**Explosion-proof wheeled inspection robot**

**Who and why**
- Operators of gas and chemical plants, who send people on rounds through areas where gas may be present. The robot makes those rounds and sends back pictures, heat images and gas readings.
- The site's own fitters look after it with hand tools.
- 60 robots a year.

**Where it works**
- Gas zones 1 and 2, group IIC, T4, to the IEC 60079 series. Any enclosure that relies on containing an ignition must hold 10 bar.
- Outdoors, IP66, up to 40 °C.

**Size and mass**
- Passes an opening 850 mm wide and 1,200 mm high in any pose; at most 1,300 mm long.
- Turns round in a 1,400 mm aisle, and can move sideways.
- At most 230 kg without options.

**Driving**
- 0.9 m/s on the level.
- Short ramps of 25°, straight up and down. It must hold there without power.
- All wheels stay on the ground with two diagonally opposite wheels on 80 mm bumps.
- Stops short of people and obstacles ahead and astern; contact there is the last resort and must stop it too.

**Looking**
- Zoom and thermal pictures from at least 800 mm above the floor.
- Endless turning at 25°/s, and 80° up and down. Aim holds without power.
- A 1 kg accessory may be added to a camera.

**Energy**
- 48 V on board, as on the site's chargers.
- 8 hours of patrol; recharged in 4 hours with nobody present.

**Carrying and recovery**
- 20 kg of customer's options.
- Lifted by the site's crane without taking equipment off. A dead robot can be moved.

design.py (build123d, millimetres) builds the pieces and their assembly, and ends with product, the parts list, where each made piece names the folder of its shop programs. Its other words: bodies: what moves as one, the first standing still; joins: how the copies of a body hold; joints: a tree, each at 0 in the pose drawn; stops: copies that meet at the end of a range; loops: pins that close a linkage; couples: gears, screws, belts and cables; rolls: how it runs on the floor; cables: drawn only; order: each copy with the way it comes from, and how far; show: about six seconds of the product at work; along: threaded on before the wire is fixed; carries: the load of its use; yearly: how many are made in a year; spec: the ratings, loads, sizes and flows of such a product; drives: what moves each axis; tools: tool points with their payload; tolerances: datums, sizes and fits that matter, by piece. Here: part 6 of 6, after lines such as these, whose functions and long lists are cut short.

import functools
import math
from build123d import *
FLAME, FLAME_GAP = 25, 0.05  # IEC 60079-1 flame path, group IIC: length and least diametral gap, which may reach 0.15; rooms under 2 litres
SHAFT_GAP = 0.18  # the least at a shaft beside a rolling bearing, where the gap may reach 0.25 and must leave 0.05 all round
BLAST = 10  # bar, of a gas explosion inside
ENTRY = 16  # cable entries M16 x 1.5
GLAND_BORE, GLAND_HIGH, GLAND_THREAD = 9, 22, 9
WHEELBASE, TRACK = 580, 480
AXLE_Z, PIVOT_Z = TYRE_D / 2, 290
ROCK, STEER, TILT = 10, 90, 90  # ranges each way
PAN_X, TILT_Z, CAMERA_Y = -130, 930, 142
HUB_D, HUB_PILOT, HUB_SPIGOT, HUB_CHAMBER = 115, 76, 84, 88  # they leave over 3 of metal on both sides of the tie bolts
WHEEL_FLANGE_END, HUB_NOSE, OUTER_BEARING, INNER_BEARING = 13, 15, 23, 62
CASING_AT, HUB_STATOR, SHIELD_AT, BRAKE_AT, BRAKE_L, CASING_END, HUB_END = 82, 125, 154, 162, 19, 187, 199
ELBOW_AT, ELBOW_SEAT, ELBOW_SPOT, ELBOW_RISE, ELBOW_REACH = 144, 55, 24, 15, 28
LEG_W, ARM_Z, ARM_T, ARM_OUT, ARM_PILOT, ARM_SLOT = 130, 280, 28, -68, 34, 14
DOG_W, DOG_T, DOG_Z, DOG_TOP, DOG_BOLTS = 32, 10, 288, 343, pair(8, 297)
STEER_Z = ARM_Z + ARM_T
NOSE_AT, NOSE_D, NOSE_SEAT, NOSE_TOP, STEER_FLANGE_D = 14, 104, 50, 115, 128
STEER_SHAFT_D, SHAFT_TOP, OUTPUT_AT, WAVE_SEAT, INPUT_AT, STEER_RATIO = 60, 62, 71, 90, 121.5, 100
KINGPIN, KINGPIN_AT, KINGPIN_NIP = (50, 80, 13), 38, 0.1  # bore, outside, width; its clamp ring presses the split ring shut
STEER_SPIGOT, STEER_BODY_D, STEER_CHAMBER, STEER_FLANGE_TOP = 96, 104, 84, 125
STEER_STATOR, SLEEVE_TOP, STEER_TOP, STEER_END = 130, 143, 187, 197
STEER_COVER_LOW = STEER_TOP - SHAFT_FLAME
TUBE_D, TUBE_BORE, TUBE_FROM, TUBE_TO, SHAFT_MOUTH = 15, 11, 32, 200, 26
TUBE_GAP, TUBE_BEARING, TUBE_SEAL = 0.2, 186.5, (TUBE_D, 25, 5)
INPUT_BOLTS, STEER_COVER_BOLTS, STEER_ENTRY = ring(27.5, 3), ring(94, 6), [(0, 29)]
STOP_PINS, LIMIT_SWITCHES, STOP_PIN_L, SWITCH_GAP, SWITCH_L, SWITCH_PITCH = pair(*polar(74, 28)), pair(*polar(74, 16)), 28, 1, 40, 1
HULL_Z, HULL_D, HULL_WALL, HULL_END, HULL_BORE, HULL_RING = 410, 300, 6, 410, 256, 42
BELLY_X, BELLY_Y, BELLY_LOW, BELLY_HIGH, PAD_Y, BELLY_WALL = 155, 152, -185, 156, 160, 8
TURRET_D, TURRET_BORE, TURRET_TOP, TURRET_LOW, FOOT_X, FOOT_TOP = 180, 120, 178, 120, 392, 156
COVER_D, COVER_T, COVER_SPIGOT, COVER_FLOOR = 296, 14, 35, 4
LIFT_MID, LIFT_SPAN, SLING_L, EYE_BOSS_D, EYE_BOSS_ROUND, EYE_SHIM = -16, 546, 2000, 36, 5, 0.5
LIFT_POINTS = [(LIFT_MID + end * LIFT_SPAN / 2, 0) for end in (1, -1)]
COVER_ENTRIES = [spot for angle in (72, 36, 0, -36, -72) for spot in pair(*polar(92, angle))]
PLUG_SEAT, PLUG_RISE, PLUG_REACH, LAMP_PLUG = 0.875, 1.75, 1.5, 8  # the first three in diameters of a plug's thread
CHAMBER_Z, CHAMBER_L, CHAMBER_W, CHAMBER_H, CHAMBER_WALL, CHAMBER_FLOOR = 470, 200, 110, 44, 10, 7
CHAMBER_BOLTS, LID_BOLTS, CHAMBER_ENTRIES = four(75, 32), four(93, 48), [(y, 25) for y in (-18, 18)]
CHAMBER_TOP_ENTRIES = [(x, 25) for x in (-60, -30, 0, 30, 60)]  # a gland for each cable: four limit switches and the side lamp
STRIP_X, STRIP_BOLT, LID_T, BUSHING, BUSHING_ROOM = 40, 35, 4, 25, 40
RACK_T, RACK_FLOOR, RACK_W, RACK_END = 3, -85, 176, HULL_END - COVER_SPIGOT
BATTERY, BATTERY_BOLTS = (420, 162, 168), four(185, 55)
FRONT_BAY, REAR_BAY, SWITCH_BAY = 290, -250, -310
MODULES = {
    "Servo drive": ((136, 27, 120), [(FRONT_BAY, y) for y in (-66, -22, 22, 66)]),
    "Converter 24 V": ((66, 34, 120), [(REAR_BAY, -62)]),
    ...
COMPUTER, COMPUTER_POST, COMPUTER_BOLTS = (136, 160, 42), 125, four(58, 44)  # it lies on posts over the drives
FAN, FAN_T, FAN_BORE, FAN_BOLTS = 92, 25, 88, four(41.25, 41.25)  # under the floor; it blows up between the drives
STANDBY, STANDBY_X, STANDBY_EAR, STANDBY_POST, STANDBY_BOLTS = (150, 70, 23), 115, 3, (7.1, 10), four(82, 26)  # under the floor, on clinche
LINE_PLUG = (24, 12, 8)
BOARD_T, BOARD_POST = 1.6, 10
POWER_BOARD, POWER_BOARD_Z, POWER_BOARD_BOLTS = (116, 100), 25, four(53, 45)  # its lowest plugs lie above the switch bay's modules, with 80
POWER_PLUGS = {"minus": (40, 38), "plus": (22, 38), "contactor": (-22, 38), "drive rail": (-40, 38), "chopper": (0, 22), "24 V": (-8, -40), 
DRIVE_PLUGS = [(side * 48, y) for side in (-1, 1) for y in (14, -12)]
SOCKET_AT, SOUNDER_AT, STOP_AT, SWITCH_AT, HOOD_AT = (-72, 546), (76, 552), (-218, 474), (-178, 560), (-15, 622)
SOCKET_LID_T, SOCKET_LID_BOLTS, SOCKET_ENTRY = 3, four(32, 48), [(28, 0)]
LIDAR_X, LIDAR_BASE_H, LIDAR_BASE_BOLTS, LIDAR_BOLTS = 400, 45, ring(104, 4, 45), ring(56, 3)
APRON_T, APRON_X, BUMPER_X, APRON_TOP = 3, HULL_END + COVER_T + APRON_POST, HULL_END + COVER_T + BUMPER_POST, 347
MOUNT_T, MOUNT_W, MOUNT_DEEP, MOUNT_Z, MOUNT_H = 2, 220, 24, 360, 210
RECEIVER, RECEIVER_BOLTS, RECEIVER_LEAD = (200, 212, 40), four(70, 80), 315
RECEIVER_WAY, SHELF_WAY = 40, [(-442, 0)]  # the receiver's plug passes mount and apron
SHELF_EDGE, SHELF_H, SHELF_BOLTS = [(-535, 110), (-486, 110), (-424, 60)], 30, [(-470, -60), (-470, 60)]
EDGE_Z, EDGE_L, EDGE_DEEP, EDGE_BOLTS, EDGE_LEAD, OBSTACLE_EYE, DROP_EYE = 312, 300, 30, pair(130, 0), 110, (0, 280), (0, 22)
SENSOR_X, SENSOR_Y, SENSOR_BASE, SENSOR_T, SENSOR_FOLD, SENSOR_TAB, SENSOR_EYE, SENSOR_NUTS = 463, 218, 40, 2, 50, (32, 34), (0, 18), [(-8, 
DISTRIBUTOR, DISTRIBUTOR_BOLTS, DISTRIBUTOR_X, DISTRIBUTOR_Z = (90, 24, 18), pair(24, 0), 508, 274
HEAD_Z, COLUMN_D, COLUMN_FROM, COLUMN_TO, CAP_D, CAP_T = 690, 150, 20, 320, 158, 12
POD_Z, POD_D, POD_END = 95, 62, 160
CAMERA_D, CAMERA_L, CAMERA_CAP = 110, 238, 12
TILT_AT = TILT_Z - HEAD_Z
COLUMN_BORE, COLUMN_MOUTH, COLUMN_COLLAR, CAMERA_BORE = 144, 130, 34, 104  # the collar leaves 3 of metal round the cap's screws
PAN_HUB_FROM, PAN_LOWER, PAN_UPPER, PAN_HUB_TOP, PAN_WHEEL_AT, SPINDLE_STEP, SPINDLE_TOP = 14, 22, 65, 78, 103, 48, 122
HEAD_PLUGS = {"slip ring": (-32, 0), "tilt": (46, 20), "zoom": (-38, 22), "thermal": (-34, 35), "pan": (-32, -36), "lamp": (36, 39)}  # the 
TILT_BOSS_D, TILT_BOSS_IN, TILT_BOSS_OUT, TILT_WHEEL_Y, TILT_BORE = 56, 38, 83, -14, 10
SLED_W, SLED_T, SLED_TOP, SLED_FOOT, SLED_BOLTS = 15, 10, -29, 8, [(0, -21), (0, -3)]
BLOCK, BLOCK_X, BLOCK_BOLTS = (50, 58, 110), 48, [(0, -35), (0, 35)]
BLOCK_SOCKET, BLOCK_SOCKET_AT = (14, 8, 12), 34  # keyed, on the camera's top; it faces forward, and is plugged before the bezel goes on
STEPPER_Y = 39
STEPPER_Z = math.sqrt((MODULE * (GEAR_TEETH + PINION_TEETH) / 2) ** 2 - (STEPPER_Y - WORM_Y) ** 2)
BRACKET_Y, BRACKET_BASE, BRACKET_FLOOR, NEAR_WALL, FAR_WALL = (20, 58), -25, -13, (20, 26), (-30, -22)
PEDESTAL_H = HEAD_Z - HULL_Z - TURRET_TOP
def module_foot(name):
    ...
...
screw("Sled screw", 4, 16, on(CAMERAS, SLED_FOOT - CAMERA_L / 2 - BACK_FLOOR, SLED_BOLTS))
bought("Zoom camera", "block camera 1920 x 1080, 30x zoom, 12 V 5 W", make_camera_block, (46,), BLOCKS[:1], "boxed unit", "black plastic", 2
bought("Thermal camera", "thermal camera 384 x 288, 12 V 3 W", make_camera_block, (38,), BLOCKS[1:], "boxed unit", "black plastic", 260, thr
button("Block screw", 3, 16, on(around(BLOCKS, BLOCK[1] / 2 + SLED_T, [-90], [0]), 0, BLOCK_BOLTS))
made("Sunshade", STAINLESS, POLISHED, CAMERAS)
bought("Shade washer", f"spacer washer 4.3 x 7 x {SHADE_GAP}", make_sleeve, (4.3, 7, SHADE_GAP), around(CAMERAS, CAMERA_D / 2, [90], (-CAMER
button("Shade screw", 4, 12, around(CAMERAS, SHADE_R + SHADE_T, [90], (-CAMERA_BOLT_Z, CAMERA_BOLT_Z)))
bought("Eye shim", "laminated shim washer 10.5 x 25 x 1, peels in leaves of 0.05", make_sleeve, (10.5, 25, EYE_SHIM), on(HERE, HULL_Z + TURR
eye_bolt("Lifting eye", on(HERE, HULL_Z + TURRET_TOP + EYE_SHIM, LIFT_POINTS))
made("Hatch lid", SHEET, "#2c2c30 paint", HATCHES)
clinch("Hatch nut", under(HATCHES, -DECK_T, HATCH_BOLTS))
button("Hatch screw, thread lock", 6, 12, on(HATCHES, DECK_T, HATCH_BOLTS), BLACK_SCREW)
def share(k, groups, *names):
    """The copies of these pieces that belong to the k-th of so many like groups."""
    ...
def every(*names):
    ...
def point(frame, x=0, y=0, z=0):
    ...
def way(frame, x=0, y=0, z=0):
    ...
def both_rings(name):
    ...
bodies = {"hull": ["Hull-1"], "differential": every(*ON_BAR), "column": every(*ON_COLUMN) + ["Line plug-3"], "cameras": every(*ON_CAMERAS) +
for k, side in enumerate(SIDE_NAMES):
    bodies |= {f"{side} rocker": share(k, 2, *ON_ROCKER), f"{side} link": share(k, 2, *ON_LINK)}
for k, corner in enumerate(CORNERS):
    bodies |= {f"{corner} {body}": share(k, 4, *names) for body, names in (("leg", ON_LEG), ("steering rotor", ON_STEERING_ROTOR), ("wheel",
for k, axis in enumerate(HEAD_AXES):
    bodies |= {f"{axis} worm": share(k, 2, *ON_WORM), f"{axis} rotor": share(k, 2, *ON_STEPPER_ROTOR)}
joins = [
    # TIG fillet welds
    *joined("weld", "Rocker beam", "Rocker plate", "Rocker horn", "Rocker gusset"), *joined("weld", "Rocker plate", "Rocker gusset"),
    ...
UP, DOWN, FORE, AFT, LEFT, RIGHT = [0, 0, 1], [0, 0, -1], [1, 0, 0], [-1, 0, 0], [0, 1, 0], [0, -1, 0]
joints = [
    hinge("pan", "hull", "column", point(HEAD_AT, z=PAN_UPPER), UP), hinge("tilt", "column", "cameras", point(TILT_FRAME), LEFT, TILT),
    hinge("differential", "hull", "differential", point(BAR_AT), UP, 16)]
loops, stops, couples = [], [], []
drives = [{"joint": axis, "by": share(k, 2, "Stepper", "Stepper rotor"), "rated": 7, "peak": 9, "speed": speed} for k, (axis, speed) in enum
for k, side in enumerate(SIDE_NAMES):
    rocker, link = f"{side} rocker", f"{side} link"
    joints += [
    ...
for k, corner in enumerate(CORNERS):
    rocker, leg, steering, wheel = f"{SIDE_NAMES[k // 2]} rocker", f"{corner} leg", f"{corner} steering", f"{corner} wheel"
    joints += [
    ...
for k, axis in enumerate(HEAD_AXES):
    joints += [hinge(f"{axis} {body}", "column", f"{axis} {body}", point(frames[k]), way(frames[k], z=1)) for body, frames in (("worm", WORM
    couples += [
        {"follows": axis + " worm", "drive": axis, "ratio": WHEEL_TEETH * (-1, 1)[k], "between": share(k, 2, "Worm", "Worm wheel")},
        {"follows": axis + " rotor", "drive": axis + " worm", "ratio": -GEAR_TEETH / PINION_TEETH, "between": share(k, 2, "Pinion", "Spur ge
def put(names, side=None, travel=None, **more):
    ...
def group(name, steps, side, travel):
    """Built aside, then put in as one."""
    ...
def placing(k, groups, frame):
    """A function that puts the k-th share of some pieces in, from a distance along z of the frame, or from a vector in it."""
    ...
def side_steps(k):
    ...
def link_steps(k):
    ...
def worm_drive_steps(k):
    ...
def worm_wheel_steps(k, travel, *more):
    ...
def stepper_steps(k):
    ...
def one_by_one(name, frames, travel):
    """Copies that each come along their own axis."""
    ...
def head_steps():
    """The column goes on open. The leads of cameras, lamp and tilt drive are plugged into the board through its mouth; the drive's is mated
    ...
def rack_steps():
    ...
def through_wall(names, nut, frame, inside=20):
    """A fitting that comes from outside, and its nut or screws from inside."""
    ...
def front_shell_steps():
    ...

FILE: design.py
def rear_shell_steps():
    fit, box = placing(0, 1, HERE), placing(0, 1, SOCKET)
    return [
        fit(0, "Rear shell"), fit(20, "Antenna foot", "Antenna coupler", "Antenna whip"), fit(-20, "Antenna nut"), *through_wall(every("Beacon base", "Beacon lens"), ["Beacon nut-1"], BEACON),
        *[step for k in (0, 1) for step in through_wall(share(k, 2, "Side lamp", "Side lamp lens"), share(k, 2, "Lamp screw"), LAMPS[k])],
        *group("socket box", [
            box(0, "Socket housing"), box(20, "Charging socket"), box(-10, "Socket gasket"),
            *group("socket lid", [box(0, "Socket lid"), box(-15, "Socket gland"), box(15, "Socket gland nut")], way(SOCKET, z=-1), 15), box(-15, "Socket lid screw")], way(SOCKET, z=1), 30),
        box(-20, "Socket housing screw"),
        put(["Rain hood-1"], way(HOOD, z=1), 10), *through_wall(every("Hood screw"), every("Hood nut"), HOOD), *through_wall(["Sounder-1"], ["Sounder nut-1"], SOUNDER),
        *through_wall(every("Stop button", "Stop button head"), ["Stop button nut-1"], STOP, 50), *through_wall(["Power switch-1"], ["Power switch nut-1"], SWITCH, 50),
        *through_wall(["Release button-1"], ["Release button nut-1"], RELEASE, 50)]


def sensor_steps(end):
    """The two corner brackets and the distributor of one apron."""
    box, steps = placing(end, 2, DISTRIBUTORS[end]), []
    for k in (2 * end, 2 * end + 1):
        fit = placing(k, 4, HERE)
        sensors = [step for n in (2 * k, 2 * k + 1) for step in through_wall(share(n, 8, "Floor sensor"), share(n, 8, "Floor sensor nut"), FLOOR_EYES[n], 28)]
        steps += [*group(f"sensor bracket {k + 1}", [fit(0, "Sensor bracket"), fit(-10, "Sensor bracket nut"), *sensors], DOWN, 40), fit(15, "Sensor bracket screw")]
    return [*steps, box(10, "Distributor"), box(-15, "Distributor screw")]


def short_edge_steps(k, edge, frame):
    return through_wall([edge], share(k, 3, "Short edge screw"), frame, 12)


def apron_steps():
    fit, front, rear = placing(0, 1, HERE), placing(0, 1, FRONT_APRON_AT), placing(0, 1, REAR_APRON_AT)
    return [
        front(15, "Bumper post"), rear(15, "Apron post"),
        *group("front apron", [
            front(0, "Front apron"), front(10, "Safety edge"), front(-15, "Edge screw"), *[step for k in (0, 1) for step in short_edge_steps(k, f"Wing edge-{k + 1}", WING_EDGES[k])],
            fit(20, "Tow eye"), fit(-20, "Tow eye nut"), *sensor_steps(0),
            *[step for k in (0, 1) for step in through_wall(share(k, 2, "Infrared sensor"), share(k, 2, "Infrared sensor nut"), EYES[k], 28)]], FORE, 60),
        *group("rear apron", [rear(0, "Rear apron"), rear(10, "Apron grommet"), rear(-10, "Mount nut"), fit(10, "Shelf nut"), *sensor_steps(1)], AFT, 60),
        *[placing(k, 2, frame)(15, "Apron screw") for k, frame in enumerate((FRONT_APRON_AT, REAR_APRON_AT))],
        *group("shelf", [fit(0, "Shelf"), fit(10, "Shelf grommet"), *short_edge_steps(2, "Rear edge-1", REAR_EDGE)], DOWN, 20), fit(-40, "Shelf screw")]


def receiver_steps():
    rear = placing(0, 1, REAR_APRON_AT)
    return [*group("receiver", [rear(0, "Receiver mount"), rear(10, "Charging receiver"), rear(-15, "Receiver screw")], AFT, 20), rear(15, "Mount screw")]


def pan_steps():
    fit = placing(0, 1, HERE)
    return [
        *group("pedestal", [fit(0, "Pedestal"), fit(-40, "Pedestal O-ring")], UP, 40), fit(35, "Pedestal screw"), *group("spindle", [fit(0, "Spindle"), fit(-35, "Spindle O-ring")], UP, 35), fit(25, "Spindle screw"),
        *group("pan hub", [
            fit(0, "Pan hub"), fit(-25, *both_rings("Lower pan bearing")), fit(-10, "Pan seal"), fit(20, *both_rings("Upper pan bearing")), fit(60, "Pan hub O-ring")], UP, 115),
        fit(50, "Pan circlip"), *worm_wheel_steps(0, 40, fit(30, "Clutch ring")), fit(40, "Clutch washer"), fit(40, "Clutch circlip"),
        *group("pan drive", worm_drive_steps(0), way(DRIVES[0], y=1), 60), fit(40, "Pan bracket dowel"), fit(40, "Pan bracket screw"), *stepper_steps(0), fit(10, "Head board post"),
        *group("head board", [fit(0, "Slip ring", "Slip ring core"), fit(10, "Head board"), fit(12, "Slip ring screw"), fit(-10, "Slip ring nut")], UP, 20), fit(10, "Head board screw")]


def robot_steps():
    """The tails of the line bushings and of the slip ring lie along the hull's wall; they are plugged into the rack's front before the front cover goes on.
    The leads of the shell's halves are plugged into the covers while each half still stands off; the side lamps' plugs are reached from below."""
    fit, front = placing(0, 1, HERE), placing(0, 2, ENDS[0])
    return [
        fit(0, "Hull"), *one_by_one("Line bushing", every("Line bushing"), 20), *group("rack", rack_steps(), AFT, 800), placing(1, 2, ENDS[1])(35, "End cover screw"),
        put(["Earthing strap-1"], LEFT, 10), put(["Strap screw-1"], LEFT, 15), *side_steps(0), *side_steps(1),
        *group("differential", [fit(0, "Differential bar"), fit(-20, "Bar bush")], UP, 20), fit(10, "Bar washer"), fit(40, "Bar pin"), *link_steps(0), *link_steps(1), *pan_steps(),
        *group("front cover", [front(0, "End cover"), front(-40, "End cover O-ring"), put(every("Front socket", "Stopping plug"), FORE, 15)], FORE, 40), front(35, "End cover screw"),
        *[step for k in (0, 1) for step in group(f"bearer {k + 1}", [put(share(k, 2, "Bearer")), put(share(k, 2, "Bearer nut"), DOWN, 10)], UP, 20)], fit(20, "Bearer screw"), fit(10, "Eye shim"), fit(25, "Lifting eye"),
        *apron_steps(), put(every("Front plug"), FORE, 12), *group("front shell", front_shell_steps(), UP, 520), fit(15, "Deck post"),
        put(every("Rear plug"), AFT, 12), *group("rear shell", rear_shell_steps(), AFT, 300), *one_by_one("Lamp plug", every("Lamp plug"), 8),
        put(every("Shell washer")[2:], UP, 10), put(every("Shell screw")[2:], UP, 20), *receiver_steps(),
        *[step for k in (0, 1) for step in group(f"{SIDE_NAMES[k]} rail", [put(share(k, 2, "Deck rail")), put(share(k, 2, "Rail nut"), DOWN, 30)], UP, 30)],
        *group("rear deck", [fit(0, "Rear deck"), put(share(1, 2, "Hatch nut"), DOWN, 10)], UP, 220),
        *group("front deck", [
            fit(0, "Front deck"), put(share(0, 2, "Hatch nut"), DOWN, 10), fit(10, "Deck grommet"),
            *group("lidar", [fit(0, "Lidar base"), fit(10, "Lidar"), fit(-45, "Lidar screw")], UP, 10), fit(-20, "Lidar base screw")], UP, 70),
        fit(15, "Deck screw"), fit(15, "Hatch lid"), fit(15, "Hatch screw, thread lock"), *head_steps()]


# ---------------------------------------------------------------- cables


def cable(d, *way_points, finish="black rubber"):
    """A cable through corners, which it rounds; a body's name puts the corners after it on that body."""
    corners, body = [], "hull"
    for item in way_points:
        if isinstance(item, str):
            body = item
        else:
            corners.append((body, Vector(item)))
    spans = [b - a for (_, a), (_, b) in zip(corners, corners[1:])]
    wants = [0, *(4 * d * math.tan(math.radians(a.get_angle(b) / 2)) for a, b in zip(spans, spans[1:])), 0]
    fits = [min(1, 0.98 * span.length / max(a + b, 1)) for span, a, b in zip(spans, wants, wants[1:])]
    through = [(*corners[0], spans[0])]
    for k, (body, at) in enumerate(corners[1:-1], 1):
        back, before, after = wants[k] * min(fits[k - 1], fits[k]), spans[k - 1].normalized(), spans[k].normalized()
        through += [(body, at - before * back, before), (body, at + after * back, after)] if back > 0.5 else [(body, at, after)]
    through.append((*corners[-1], spans[-1]))
    return {"d": d, "finish": finish, "through": [[body, [round(c, 2) for c in at], [round(c, 3) for c in heading.normalized()]] for body, at, heading in through]}


def within(frame, *corners):
    return [point(frame, *corner) for corner in corners]


def module_top(name, dx=0, k=0, up=0):
    (_, _, high), places = MODULES[name]
    return (places[k][0] + dx, places[k][1], HULL_Z + RACK_FLOOR + module_foot(name) + high + up)


def down_to(name, dx, z, k=0):
    """The last two corners of a cable that comes down from height z on a module's plug."""
    x, y, top = module_top(name, dx, k)
    return [(x, y, z), (x, y, top)]


def onto_computer(dx, y, z):
    """The last two corners of a cable that comes down from height z on the computer's top."""
    return [(FRONT_BAY + dx, y, z), (FRONT_BAY + dx, y, COMPUTER_TOP)]


def front_plug(y, z, reach):
    """The last two corners of a cable that ends in a plug on the front of a drive or of the computer."""
    face = FRONT_BAY + COMPUTER[0] / 2
    return [(face + reach, y, z), (face, y, z)]


def round_to(y, z, reach, lane):
    """The last three corners of a cable that comes forward along a lane (y, z), and turns back into such a plug."""
    plug = front_plug(y, z, reach)
    return [(plug[0][0], *lane), *plug]


def link_over(d, z, start, end, **more):
    return cable(d, *down_to(*start[:2], z, *start[2:])[::-1], *down_to(*end[:2], z, *end[2:]), **more)


def off_board(plug, reach=53):
    """The first two corners of a cable that leaves a plug or a stud of the power board; it runs straight for the 29 of a mated XT60."""
    x, y = POWER_PLUGS.get(plug, plug)
    return within(BULKHEAD, *[(x, y + POWER_BOARD_Z, BOARD_POST + BOARD_T + z) for z in (0, reach)])


def entry(end, k, inside, dx=0):
    """The last two corners of a tail that ends in the back of a socket in an end cover."""
    x, y = COVER_ENTRIES[k]
    return within(ENDS[end], (x + dx, y, -inside), (x + dx, y, COVER_T - GLAND_THREAD))


def off_plug(frame, reach, d=ENTRY):
    """The first two corners of a lead that leaves an angled plug."""
    return within(frame, *[(PLUG_REACH * d + x, 0, PLUG_RISE * d) for x in (0, reach)])


def to_line_plug(k, end, reach, dy=0):
    """The last two corners of a lead that ends in one half of an in-line plug."""
    return within(LINE_PLUGS[k], *[(end * (LINE_PLUG[0] / 2 + x), dy, LINE_PLUG[2] / 2) for x in (reach, 0)])


def on_fitting(frame, *depths):
    return within(frame, *[(0, 0, z) for z in depths])


def corner_cables(k):
    """From the servo drive through the bushing and the terminal chamber to the steering unit, and on through its shaft to the hub unit."""
    fore, left = (1, -1)[k % 2], (-1, 1)[k // 2]
    rocker, leg, drive_y = f"{SIDE_NAMES[k // 2]} rocker", f"{CORNERS[k]} leg", MODULES["Servo drive"][1][(0, 1, 3, 2)[k]][1]
    at = lambda *corners: [(fore * x, left * y, z) for x, y, z in corners]
    side = lambda *corners: [(x, left * y, z) for x, y, z in corners]
    row, strip, half, mid = PAD_Y + CHAMBER_ENTRIES[0][1], STRIP_X + 10, WHEELBASE / 2, TRACK / 2
    low, high = (CHAMBER_Z + y for y, _ in CHAMBER_ENTRIES)
    switch_x, switch_y, switch_z = LIMIT_SWITCHES[1][0], mid - LIMIT_SWITCHES[1][1], DOG_TOP + SWITCH_GAP + SWITCH_L
    (lamp_gland, _), (far_gland, _), (near_gland, _) = CHAMBER_TOP_ENTRIES[2:]
    feed_z, outlet = HULL_Z + POWER_BOARD_Z + DRIVE_PLUGS[k][1], AXLE_Z + ELBOW_SEAT + ELBOW_RISE
    feed_lane, feed_plug, lane, lane_z, plug = ((104, 393), 378, 101, 438, 395) if fore > 0 else ((99, 372), 360, 90, 455, 425)
    return [
        cable(6, *off_board(DRIVE_PLUGS[k]), *side((SWITCH_BAY, 104, feed_z)), *round_to(drive_y, feed_plug, 28, (left * feed_lane[0], feed_lane[1])), finish="orange rubber"),
        cable(3, *front_plug(drive_y, 474, 14)[::-1], *front_plug(drive_y, 450, 14), finish="violet rubber"),
        cable(8, *round_to(drive_y, plug, 33, (left * lane, lane_z))[::-1], *side((200, lane + 4, lane_z + 8)),
              *at((4.2, lane + 4, CHAMBER_Z), (4.2, 191, CHAMBER_Z), (strip - 20, 191, CHAMBER_Z)), finish="orange rubber"),
        cable(8, *at((strip, row, high), (160, row, high), (190, 215, 572)), rocker, *at((half, mid, 560)), leg,
              *within(LEGS[k], (0, 0, STEER_Z + TUBE_TO - 10), (0, 0, ARM_Z + 10), (0, 84, ARM_Z + 17), (0, 84, outlet), (0, ELBOW_AT - 8, outlet))),
        cable(7, *at((strip, row, low), (165, row, low), (200, 170, 556)), rocker, *at((half, mid - STEER_ENTRY[0][1], 556), (half, mid - STEER_ENTRY[0][1], STEER_Z + SLEEVE_TOP + 1.5))),
        cable(2, rocker, *within(STEERS[k], (0, STEER_ENTRY[0][1] - 3, STEER_COVER_LOW - 3), (0, 19, STEER_COVER_LOW - 3)), finish="grey plastic"),
        cable(4, *at((strip - 2, row, 497), (near_gland, row, 497), (near_gland, row, 562), (130, 200, 562), (168, 207, 475)), rocker,
              *at((half - switch_x, switch_y, 445), (half - switch_x, switch_y, switch_z)), finish="blue rubber"),
        cable(4, *at((far_gland, row, CHAMBER_Z + STRIP_BOLT - 3.5), (far_gland, row, 572), (135, 168, 572), (160, 166, 447)), rocker,
              *at((half - 50, 174, 447), (half + 45, 174, 447), (half + switch_x, switch_y, 440), (half + switch_x, switch_y, switch_z)), finish="blue rubber"),
        cable(4, leg, *within(HUBS[k], (2.5, ELBOW_SEAT + ELBOW_RISE, ELBOW_AT + 2), (2.5, 33, ELBOW_AT + 2)), finish="orange plastic"),
        cable(2, leg, *within(HUBS[k], (-1.2, ELBOW_SEAT + ELBOW_RISE, ELBOW_AT - 2), (-1.2, 39, ELBOW_AT - 2), (-1.2, 39, BRAKE_AT + 6), (-1.2, 35.5, BRAKE_AT + 14)), finish="red plastic"),
        cable(2, leg, *within(HUBS[k], (1.2, ELBOW_SEAT + ELBOW_RISE, ELBOW_AT - 2), (1.2, 39, ELBOW_AT - 2), (1.2, 39, CASING_END), (1.2, 19, CASING_END)), finish="grey plastic"),
    ] + ([] if fore > 0 else [
        cable(4, *at((strip - 20, row, 492), (lamp_gland, row, 492), (lamp_gland, row, 580), (110, 200, 580), (150, 315, 580), (300, 322, 580)), *off_plug(LAMP_PLUGS[k // 2], 40, LAMP_PLUG)[::-1])])


def head_cables():
    plug = lambda name, z, dx=0: (HEAD_PLUGS[name][0] + dx, HEAD_PLUGS[name][1], z)
    head = lambda *corners: within(HEAD_AT, *corners)
    top, core = HEAD_BOARD_Z + BOARD_T, HEAD_Z + SPINDLE_TOP - 12
    tilt_motor, sensor = TILT_AT + STEPPER_Y, TILT_WHEEL_Y + BRACKET_FLOOR + 1.5
    beside, mouth, socket_z = CAMERA_Y - BLOCK[0] / 2 - 3, BLOCK_X + BLOCK_SOCKET_AT, TILT_AT + SLED_TOP + BLOCK[1] + BLOCK_SOCKET[1] / 2
    return [
        cable(6, *round_to(0, 478, 28, (0, 520))[::-1], (PAN_X + 2.2, 0, 520), (PAN_X + 2.2, 0, core), finish="blue rubber"),
        # Steady and switched 24 V, by an in-line plug at the rack's front
        cable(4, *down_to("Safety relay", 17, 511)[::-1], (-200, 14, 511), (374, 14, 511), *to_line_plug(0, 1, 20)),
        cable(4, *to_line_plug(0, -1, 430)[::-1], (PAN_X - 3.2, 0, 517), (PAN_X - 3.2, 0, core)),
        cable(4, "column", *head((0, 0, HEAD_BOARD_Z + 4), (0, 0, top + 22), plug("slip ring", top + 22), plug("slip ring", top))),
        cable(3, "column", *head(plug("pan", HEAD_BOARD_Z), plug("pan", PAN_WHEEL_AT + STEPPER_Z), (HEAD_PLUGS["pan"][0], -20, PAN_WHEEL_AT + STEPPER_Z)), finish="red plastic"),
        cable(2, "column", *head(plug("pan", HEAD_BOARD_Z, -5), plug("pan", 140, -5)), *within(DRIVES[0], (-22, 61.5, 8), (-15, 63, -11), (-15, BRACKET_Y[0] + 4, -11.5), (-7, BRACKET_Y[0] + 4, -11.5)), finish="grey plastic"),
        cable(3, "column", *head(plug("lamp", top), plug("lamp", top + 20), (55, 37, top + 20), (55, 37, POD_Z), (62, 3, POD_Z), (80, 0, POD_Z), (POD_FLOOR, 0, POD_Z)), finish="red plastic"),
        # The tilt drive's two leads end in a plug on its motor. The board's lead to it is 300 long: the cap rises 150 with it mated
        cable(3, "column", *head(plug("tilt", top), plug("tilt", 250), (40, 46, 250), (36, 48, 205), (-36, 48, 205)), *to_line_plug(2, 1, 24), finish="red plastic"),
        cable(3, "column", *head((20, 20, tilt_motor), (32, 20, tilt_motor)), *to_line_plug(2, -1, 20), finish="red plastic"),
        cable(2, "column", *head((7, sensor, TILT_AT + 24), (15, sensor, TILT_AT + 24), (15, sensor, 306), (40, sensor, 306)), *to_line_plug(2, -1, 26, 3.5), finish="grey plastic"),
        # A camera's lead is cemented in the shaft. It hangs out of the tube's front while the sled rides in, and is then plugged through that mouth
        *[cable(3, "column", *head(plug(name, top), plug(name, top + 22), (10, y, top + 32)), "cameras",
                *head((0, y, TILT_AT - 26), (0, y, TILT_AT), (-3, side * beside, TILT_AT), (30, side * beside, TILT_AT), (62, side * beside, socket_z), (mouth + 15, side * beside, socket_z),
                      (mouth + 15, side * CAMERA_Y, socket_z), (mouth, side * CAMERA_Y, socket_z)), finish="blue plastic") for name, y, side in (("zoom", 9, -1), ("thermal", 19, 1))]]


RED_LEAD, YELLOW_LEAD, BLUE_LEAD, GREY_LEAD = ({"finish": finish} for finish in ("red rubber", "yellow rubber", "blue rubber", "grey plastic"))


def hull_cables():
    rear, drives_y = -BATTERY[0] / 2, [y for _, y in MODULES["Servo drive"][1]]
    fuse, contactor, diode = (module_top(name)[2] for name in ("Main fuse", "Contactor", "Charge diode"))
    standby_rear, standby_front = (STANDBY_X + side * STANDBY[0] / 2 for side in (-1, 1))
    return [
        # 48 V
        cable(7, (rear, 54, 485), (-295, 54, 485), (-295, 46, fuse), **RED_LEAD),
        cable(7, *off_board("plus", 68), (-295, 32, fuse), **RED_LEAD),
        cable(7, *off_board("minus"), (rear, 42, 474)),
        cable(7, *off_board("contactor", 68), (-295, -2, contactor), **RED_LEAD),
        cable(7, *off_board("drive rail", 68), (-295, -15, contactor), **RED_LEAD),
        cable(5, *down_to("Contactor", 0, 412)[::-1], *down_to("Precharge relay", 9, 412), **RED_LEAD),
        cable(4, *off_board("chopper", 42), (-305, 18, 440), (-283, 18, 440), **RED_LEAD),
        cable(6, *off_board("socket"), (SWITCH_BAY, -72, 395), (SWITCH_BAY, -72, diode), **RED_LEAD),
        *[cable(4, *off_board(volts, 47), (-317, side * 20, 409), (-317, side * 74, 409), (-283, side * 74, 409), **RED_LEAD) for volts, side in (("24 V", -1), ("12 V", 1))],
        # 24 V and the stop circuit: the relay's contacts feed the contactor's coil, and the drives' brake, quick-stop and torque-off inputs
        link_over(3, 470, ("Converter 24 V", -15), ("Safety relay", -15), **RED_LEAD),
        cable(3, *down_to("Safety relay", -28, 452)[::-1], (-295, 11, 452), (-295, 11, contactor), **YELLOW_LEAD),
        cable(4, *down_to("Safety relay", 29, 474)[::-1], (-221, -90, 474), (-221, -90, 410), *round_to(drives_y[0], 412, 16, (-90, 410)), **YELLOW_LEAD),
        *[cable(4, *front_plug(a + 7, 412, 16)[::-1], *front_plug(b - 7, 412, 16), **YELLOW_LEAD) for a, b in zip(drives_y, drives_y[1:])],
        cable(3, *down_to("Safety relay", 3, 518)[::-1], (-200, -44, 518), *onto_computer(-30, -44, 518), **GREY_LEAD),
        cable(2, *front_plug(drives_y[1] + 8, 349, 24)[::-1], (382, 0, 316), (FRONT_BAY + FAN / 2, 0, 316), finish="red plastic"),
        # The standby battery: to the steady 24 V at the relay, to the release button, and on from that to the drives' brake terminals
        cable(4, (standby_rear, -10, 305), (0, -10, 305), (-395, 10, 314), (-395, 24.2, 497.5), (-345, 24.2, 497.5), (-320, 12, 505), *down_to("Safety relay", -2, 505), **RED_LEAD),
        cable(4, (standby_rear, 10, 305), (0, 10, 305), (-370, 28, 314), *entry(1, 8, 15), **RED_LEAD),
        cable(4, (standby_front, -10, 305), (212, -10, 305), (230, -56, 316), *round_to(drives_y[0] + 8, 352, 28, (-56, 316)), **RED_LEAD),
        # 12 V and data
        link_over(3, 492, ("Converter 12 V", 13), ("Router", 13), **RED_LEAD),
        cable(4, *down_to("Converter 12 V", 0, 514)[::-1], (-200, 55, 521), *onto_computer(-50, 55, 521), **RED_LEAD),
        cable(4, *down_to("Router", 8, 525)[::-1], *onto_computer(-50, -28, 525), **BLUE_LEAD),
        cable(3, *down_to("Inertial unit", 14, 508)[::-1], (-260, 46, 518), *onto_computer(-30, 46, 518), **GREY_LEAD),
        # Tails of the rear cover, which is one with the rack: charging, stop button, power switch, beacon, sounder, antennas, sensors and edge
        cable(6, *off_board("charger"), (SWITCH_BAY, 76, 395), (-350, 74.4, 395), *entry(1, 6, 60)),
        cable(6, *entry(1, 7, 78)),
        cable(5, *down_to("Safety relay", -8, 484)[::-1], (-300, -92, 484), (-345, -92, 484), *entry(1, 5, 65), **YELLOW_LEAD),
        cable(4, *entry(1, 3, HULL_END + rear)),
        cable(4, *down_to("Safety relay", 9, 497.5)[::-1], *entry(1, 0, 140)),
        cable(4, *onto_computer(-50, 38, 521)[::-1], (-240, 38, 521), (-280, 38, 505), *entry(1, 2, 70), **BLUE_LEAD),
        cable(4, *down_to("Router", -28, 497.5)[::-1], *entry(1, 1, 60)),
        cable(4, *down_to("Router", -8, 492)[::-1], (-280, 92, 492), (-345, 92, 492), *entry(1, 4, 65)),
        cable(4, *onto_computer(-50, -55, 521)[::-1], (-240, -55, 521), (-345, -70.2, 464), (-395, -70.2, 464), *entry(1, 9, 15, 2), **BLUE_LEAD),
        cable(3, *down_to("Safety relay", -20, 505)[::-1], (-320, -12, 505), (-345, -24.4, 497.5), (-402, -24.4, 497.5), *entry(1, 9, 8, -2), **YELLOW_LEAD),
        # Tails of the front cover: lidar, gas probe, sensors, edges. Each is 250 long or more, and is plugged into the rack while the cover stands 150 off
        cable(5, *front_plug(-45, 490, 41)[::-1], (399, -45, 380), (399, -10, 380), *entry(0, 0, 11), **BLUE_LEAD),
        cable(4, *front_plug(-58, 480, 42)[::-1], (400, -58, 340), (400, -88, 350), *entry(0, 4, 10)),
        cable(4, *front_plug(14, 490, 42)[::-1], (400, 14, 325), *entry(0, 7, 10), **BLUE_LEAD),
        cable(4, *to_line_plug(1, 1, 46)[::-1], (400, 30, 370), (400, 62, 370), *entry(0, 5, 10), **YELLOW_LEAD),
        cable(4, *down_to("Safety relay", 23, 503)[::-1], (-215, 30, 503), *to_line_plug(1, -1, 480), **YELLOW_LEAD)]


def shell_cables():
    """Each fitting's lead ends in a plug at a cover, and has a service loop for the whole way that its shell or deck goes. The straps that hold the loops up aren't drawn"""
    front, rear = PLUGS
    return [
        cable(4, *off_plug(rear[0], 58), (-452, 155, 580), (-452, 155, 614), *on_fitting(BEACON, -34, -14)),
        cable(4, *off_plug(rear[1], 68), (-452, -255, 590), (-405, -255, 600), *on_fitting(ANTENNAS[0], -43, -14)),
        cable(4, *off_plug(rear[2], 132), (-452, 230, SOUNDER_AT[1]), *on_fitting(SOUNDER, -36, -14), **BLUE_LEAD),
        cable(4, *off_plug(rear[3], 52), (-452, -175, 510), (-445, -285, 510), (-410, -285, SWITCH_AT[1]), *on_fitting(SWITCH, -72, -45)),
        cable(4, *off_plug(rear[4], 150), (-440, 266, 595), *on_fitting(ANTENNAS[1], -50, -14)),
        cable(5, *off_plug(rear[5], 150), (-412, -315, HULL_Z), (-412, -315, STOP_AT[1]), *on_fitting(STOP, -72, -45), **YELLOW_LEAD),
        cable(6, *off_plug(rear[6], 25), (-440, 25, 440), (-468, -15, 440), *within(MOUNT_AT, *[(0, RECEIVER_LEAD - MOUNT_Z, z) for z in (-46, MOUNT_T)])),
        cable(6, *off_plug(rear[7], 32), (-452, -35, 455), (-438, -60, 495), (-438, -60, 625), (-436, -130, 625), *within(SOCKET, *[(*SOCKET_ENTRY[0], z) for z in (-47, GLAND_THREAD)])),
        cable(2, *within(SOCKET, (*SOCKET_ENTRY[0], 5), (*SOCKET_ENTRY[0], 13), (BUSHING / 2, 0, 13)), **RED_LEAD),
        cable(4, *off_plug(rear[8], 45), (-452, 135, 305), (-452, 140, 385), (-425, 280, 385), *on_fitting(RELEASE, -70, -45), **RED_LEAD),
        cable(6, *off_plug(front[0], 100), (LIDAR_X + 10, -28, 622), (LIDAR_X, -45, 668), (300, -55, 668), (300, 20, 668), *on_fitting(LIDAR_AT, -44, LIDAR_BASE_H), **BLUE_LEAD),
        cable(5, *off_plug(front[4], 34), (452, -150, 615), (452, -200, 615), (445, -210, 390), (415, -278, 390), *on_fitting(PROBE, -50, -14))]

def apron_cables():
    """The sensors of either end, and the rear edge, meet in a distributor. The three front edges are wired in series."""
    into = lambda end, x, reach: within(DISTRIBUTORS[end], (x, 0, DISTRIBUTOR[2] + reach), (x, 0, DISTRIBUTOR[2]))
    to_edge = lambda y: within(FRONT_APRON_AT, (y, EDGE_Z, -18), (y, EDGE_Z, APRON_T))
    runs = [
        cable(4, *off_plug(PLUGS[0][7], 50), (470, 0, 335), (DISTRIBUTOR_X - DISTRIBUTOR[1] / 2, 0, 335), **BLUE_LEAD),
        cable(4, *off_plug(PLUGS[1][9], 30), *within(DISTRIBUTORS[1], *[(DISTRIBUTOR[0] / 2 + x, 0, DISTRIBUTOR[2] / 2) for x in (30, 0)]), **BLUE_LEAD),
        cable(3, *on_fitting(EYES[0], -26, -42), *into(0, 7, 14), **BLUE_LEAD),
        cable(3, *on_fitting(EYES[1], -26, -45), *into(0, -7, 14), **BLUE_LEAD),
        cable(4, *off_plug(PLUGS[0][5], 20), (470, 115, 318), *to_edge(EDGE_LEAD / 2), **YELLOW_LEAD),
        *[cable(4, *on_fitting(wing, 0, -18), *to_edge(side * EDGE_LEAD), **YELLOW_LEAD) for wing, side in zip(WING_EDGES, (-1, 1))],
        cable(4, *on_fitting(REAR_EDGE, 0, SHELF_EDGE[0][0] - SHELF_WAY[0][0]), (*SHELF_WAY[0], DISTRIBUTOR_Z), into(1, 0, 0)[1], **YELLOW_LEAD)]
    for eye in FLOOR_EYES:
        fore, left = (math.copysign(1, c) for c in point(eye)[:2])
        corners, socket, reach = ([(SENSOR_X, 125, 306), (SENSOR_X, 70, 306)], 36, 14) if way(eye, z=1)[1] else ([(412, 188, 362), (442, 140, 330), (442, 110, 300), (442, 70, 300)], 22, 20)
        runs.append(cable(3, *on_fitting(eye, -26, -40), *[(fore * x, left * y, z) for x, y, z in corners], *into(fore < 0, fore * left * socket, reach), **BLUE_LEAD))
    return runs


def steer(*angles):
    return {f"{corner} steering": angle for corner, angle in zip(CORNERS, angles)}


SPIN = round(math.degrees(math.atan2(WHEELBASE, TRACK)))  # each axle points at the robot's middle
SLING_RISE = math.sqrt(SLING_L**2 - (LIFT_SPAN / 2) ** 2)  # of the crane's hook over the lifting eyes


def flame_bore(d, z):
    return {"at": [0, 0, z], "d": d, "size": "H7"}


def flame_spigot(bore, z, gap=FLAME_GAP):
    return {"at": [0, 0, z], "d": bore - gap, "size": "h7"}


# The turned and bored faces of the flame paths are held to IT7 on the size as drawn; the honed and ground ones hold IT6.
MID_PATH = FLAME / 2
FLAME_FACES = {
    "Wheel shaft": [flame_spigot(25, INNER_BEARING - MID_PATH, SHAFT_GAP)],
    "Hub housing": [flame_bore(25, INNER_BEARING - MID_PATH), flame_spigot(HUB_SPIGOT, CASING_AT + MID_PATH)],
    "Motor casing": [flame_bore(HUB_SPIGOT, CASING_AT + MID_PATH), flame_bore(HUB_CHAMBER, CASING_END - MID_PATH)],
    "Hub cover": [flame_spigot(HUB_CHAMBER, CASING_END - MID_PATH)],
    "Steering shaft": [flame_spigot(STEER_SHAFT_D, KINGPIN_AT - MID_PATH, SHAFT_GAP)],
    "Steering nose": [flame_bore(STEER_SHAFT_D, KINGPIN_AT - MID_PATH), flame_bore(STEER_SPIGOT, NOSE_TOP - MID_PATH)],
    "Steering housing": [flame_spigot(STEER_SPIGOT, NOSE_TOP - MID_PATH), flame_bore(STEER_CHAMBER, STEER_TOP - MID_PATH)],
    "Steering cover": [flame_spigot(STEER_CHAMBER, STEER_TOP - MID_PATH), flame_bore(TUBE_D + TUBE_GAP, STEER_TOP - MID_PATH)],
    "End cover": [flame_spigot(HULL_BORE, -MID_PATH)],
    "Pedestal": [flame_spigot(TURRET_BORE, -MID_PATH), flame_bore(40, PEDESTAL_H - MID_PATH)],
    "Spindle": [flame_spigot(40, -MID_PATH), flame_spigot(35, PAN_UPPER - MID_PATH, SHAFT_GAP)],
    "Pan hub": [flame_bore(35, PAN_UPPER - MID_PATH), flame_spigot(COLUMN_BORE, COLUMN_FROM + MID_PATH)],
    "Column cap": [flame_spigot(COLUMN_MOUTH, -MID_PATH)],
    "Tilt boss": [flame_bore(25 + SHAFT_GAP, TILT_BOSS_IN + MID_PATH)],
    "Camera tube": [flame_bore(CAMERA_BORE, CAMERA_L / 2 - MID_PATH)],
    "Camera back": [flame_spigot(CAMERA_BORE, -MID_PATH)],
    "Camera bezel": [flame_spigot(CAMERA_BORE, -MID_PATH)],
}

product = {
    "name": "Explosion-proof wheeled inspection robot",
    "yearly": 60,

    "pieces": {name: entry for name, (entry, _, _) in PARTS.items()},
    "bodies": bodies,
    "joins": joins,
    "joints": joints,
    "loops": loops,
    "stops": stops,
    "couples": couples,
    "drives": drives,
    "tools": [{"on": "Camera tube-1", "at": point(CAMERAS[0], z=CAMERA_L / 2), "payload_kg": 1}],  # a wiper or a gas imager may be added
    "rolls": {"along": FORE, "wheels": [[f"{corner} wheel", f"Tyre-{k + 1}"] for k, corner in enumerate(CORNERS)]},
    # 48 V, battery through the 63 A main fuse to the power board's studs: 47 A rated, 103 A for seconds; the rotary switch wakes the pack's management board.
    # 48 V drive rail, through the contactor and a 25 A fuse each: four two-channel servo drives, one a corner, on CAN from the computer.
    #   The precharge relay fills the rail through its resistor, and only then lets the contactor's coil on. The chopper burns what braking returns above 56 V.
    #   Channel 1: wheel motor (7 A, 17 A peak), its brake and its encoder, by the 8 mm hybrid cable through the steering shaft.
    #   Channel 2: steering motor (3 A, 7 A peak) and its encoder, by the 7 mm hybrid cable; the two limit switches go to its inputs.
    # 24 V, 8 A converter, steady: safety relay, the drives' logic, fan, beacon, side lamps, and the head board's logic, cameras and spot lamp (1 A).
    # 24 V, switched by the safety relay's contacts: contactor coil, the four brakes (0.4 A each), and the two steppers' drivers (1.2 A), on a slip ring way of their own.
    # 12 V, 8 A converter: computer and router; from the computer's ports the inertial unit, lidar, gas probe, sounder, and the two distributors with their ten sensors.
    # The stop button and the four safety edges open the safety relay. At once it orders a quick stop, which the drives ramp, and tells the computer;
    #   0.5 s later its contacts cut torque, contactor, brake coils and steppers, whatever any program does.
    #   A pressed edge is muted for creeping away from it, and for that way only, so that the robot backs off what it has met. The stop button is never muted.
    #   The lidar and the infrared sensors slow the robot and stop it short of what they see; the edges are the last resort, at creeping speed.
    #   The floor sensors read the ground before, behind and beside each wheel: a shorter reading is a kerb or a foot, a longer one a drop. It reverses and crabs at 0.3 m/s at the most.
    # The standby battery floats on the steady 24 V. If the pack cuts off, the main fuse blows or the switch is turned off, it keeps the relay, the drives' logic and the brakes alive:
    #   the motors, as generators on the chopper, ramp the robot down, and the brakes close only then.
    #   While the release button is held, it feeds the four brakes alone, past the relay, for 45 minutes in all: a dead robot is pushed, or towed by its two eyes.
    # The charging receiver and the charging socket feed the battery rail through a fuse each; behind the charge diode the socket's pins are dead.
    # The robot draws 200 W on patrol, 85 W of it in the hull. The fan drives the air past drives and computer and along the wall, which keeps it about 19 K over ambient;
    #   the pack's thermistor cuts off at 60 C.
    "cables": [*[run for k in range(4) for run in corner_cables(k)], *head_cables(), *hull_cables(), *shell_cables(), *apron_cables()],
    "tolerances": {name: {"features": faces} for name, faces in FLAME_FACES.items()},
    "order": robot_steps(),
    "show": [
        {"move": {"roll": 700}, "seconds": 1.5},
        {"move": {"pan": -70, "tilt": -45}, "seconds": 1.2},
        {"light": True, "seconds": 0.5},
        {"move": {"pan": 110, "tilt": 45}, "seconds": 1.8},
        {"move": {"pan": 0, "tilt": 0, **steer(SPIN, -SPIN, -SPIN, SPIN)}, "seconds": 1.2},
        {"move": steer(*[STEER] * 4), "seconds": 1.2},
        {"move": steer(*[0] * 4), "seconds": 1},
    ],
    "carries": [{"on": ["Front deck-1"], "newtons": 200}],  # 20 kg of options
    "spec": {"grams": 180000, "size": [None, 700, 1022], "volts": 48, "ip": 66, "run_hours": 8,
             "loads": [{"in": room, "bar": BLAST} for room in ("Hull-1", "Column-1", "Camera tube-1", "Motor casing-1", "Steering housing-1")]
             + [{"on": eye, "newtons": 1250, "way": way(HERE, x=LIFT_MID - x, z=SLING_RISE)} for eye, (x, _) in zip(every("Lifting eye"), LIFT_POINTS)]},  # on the sling, with its options
}
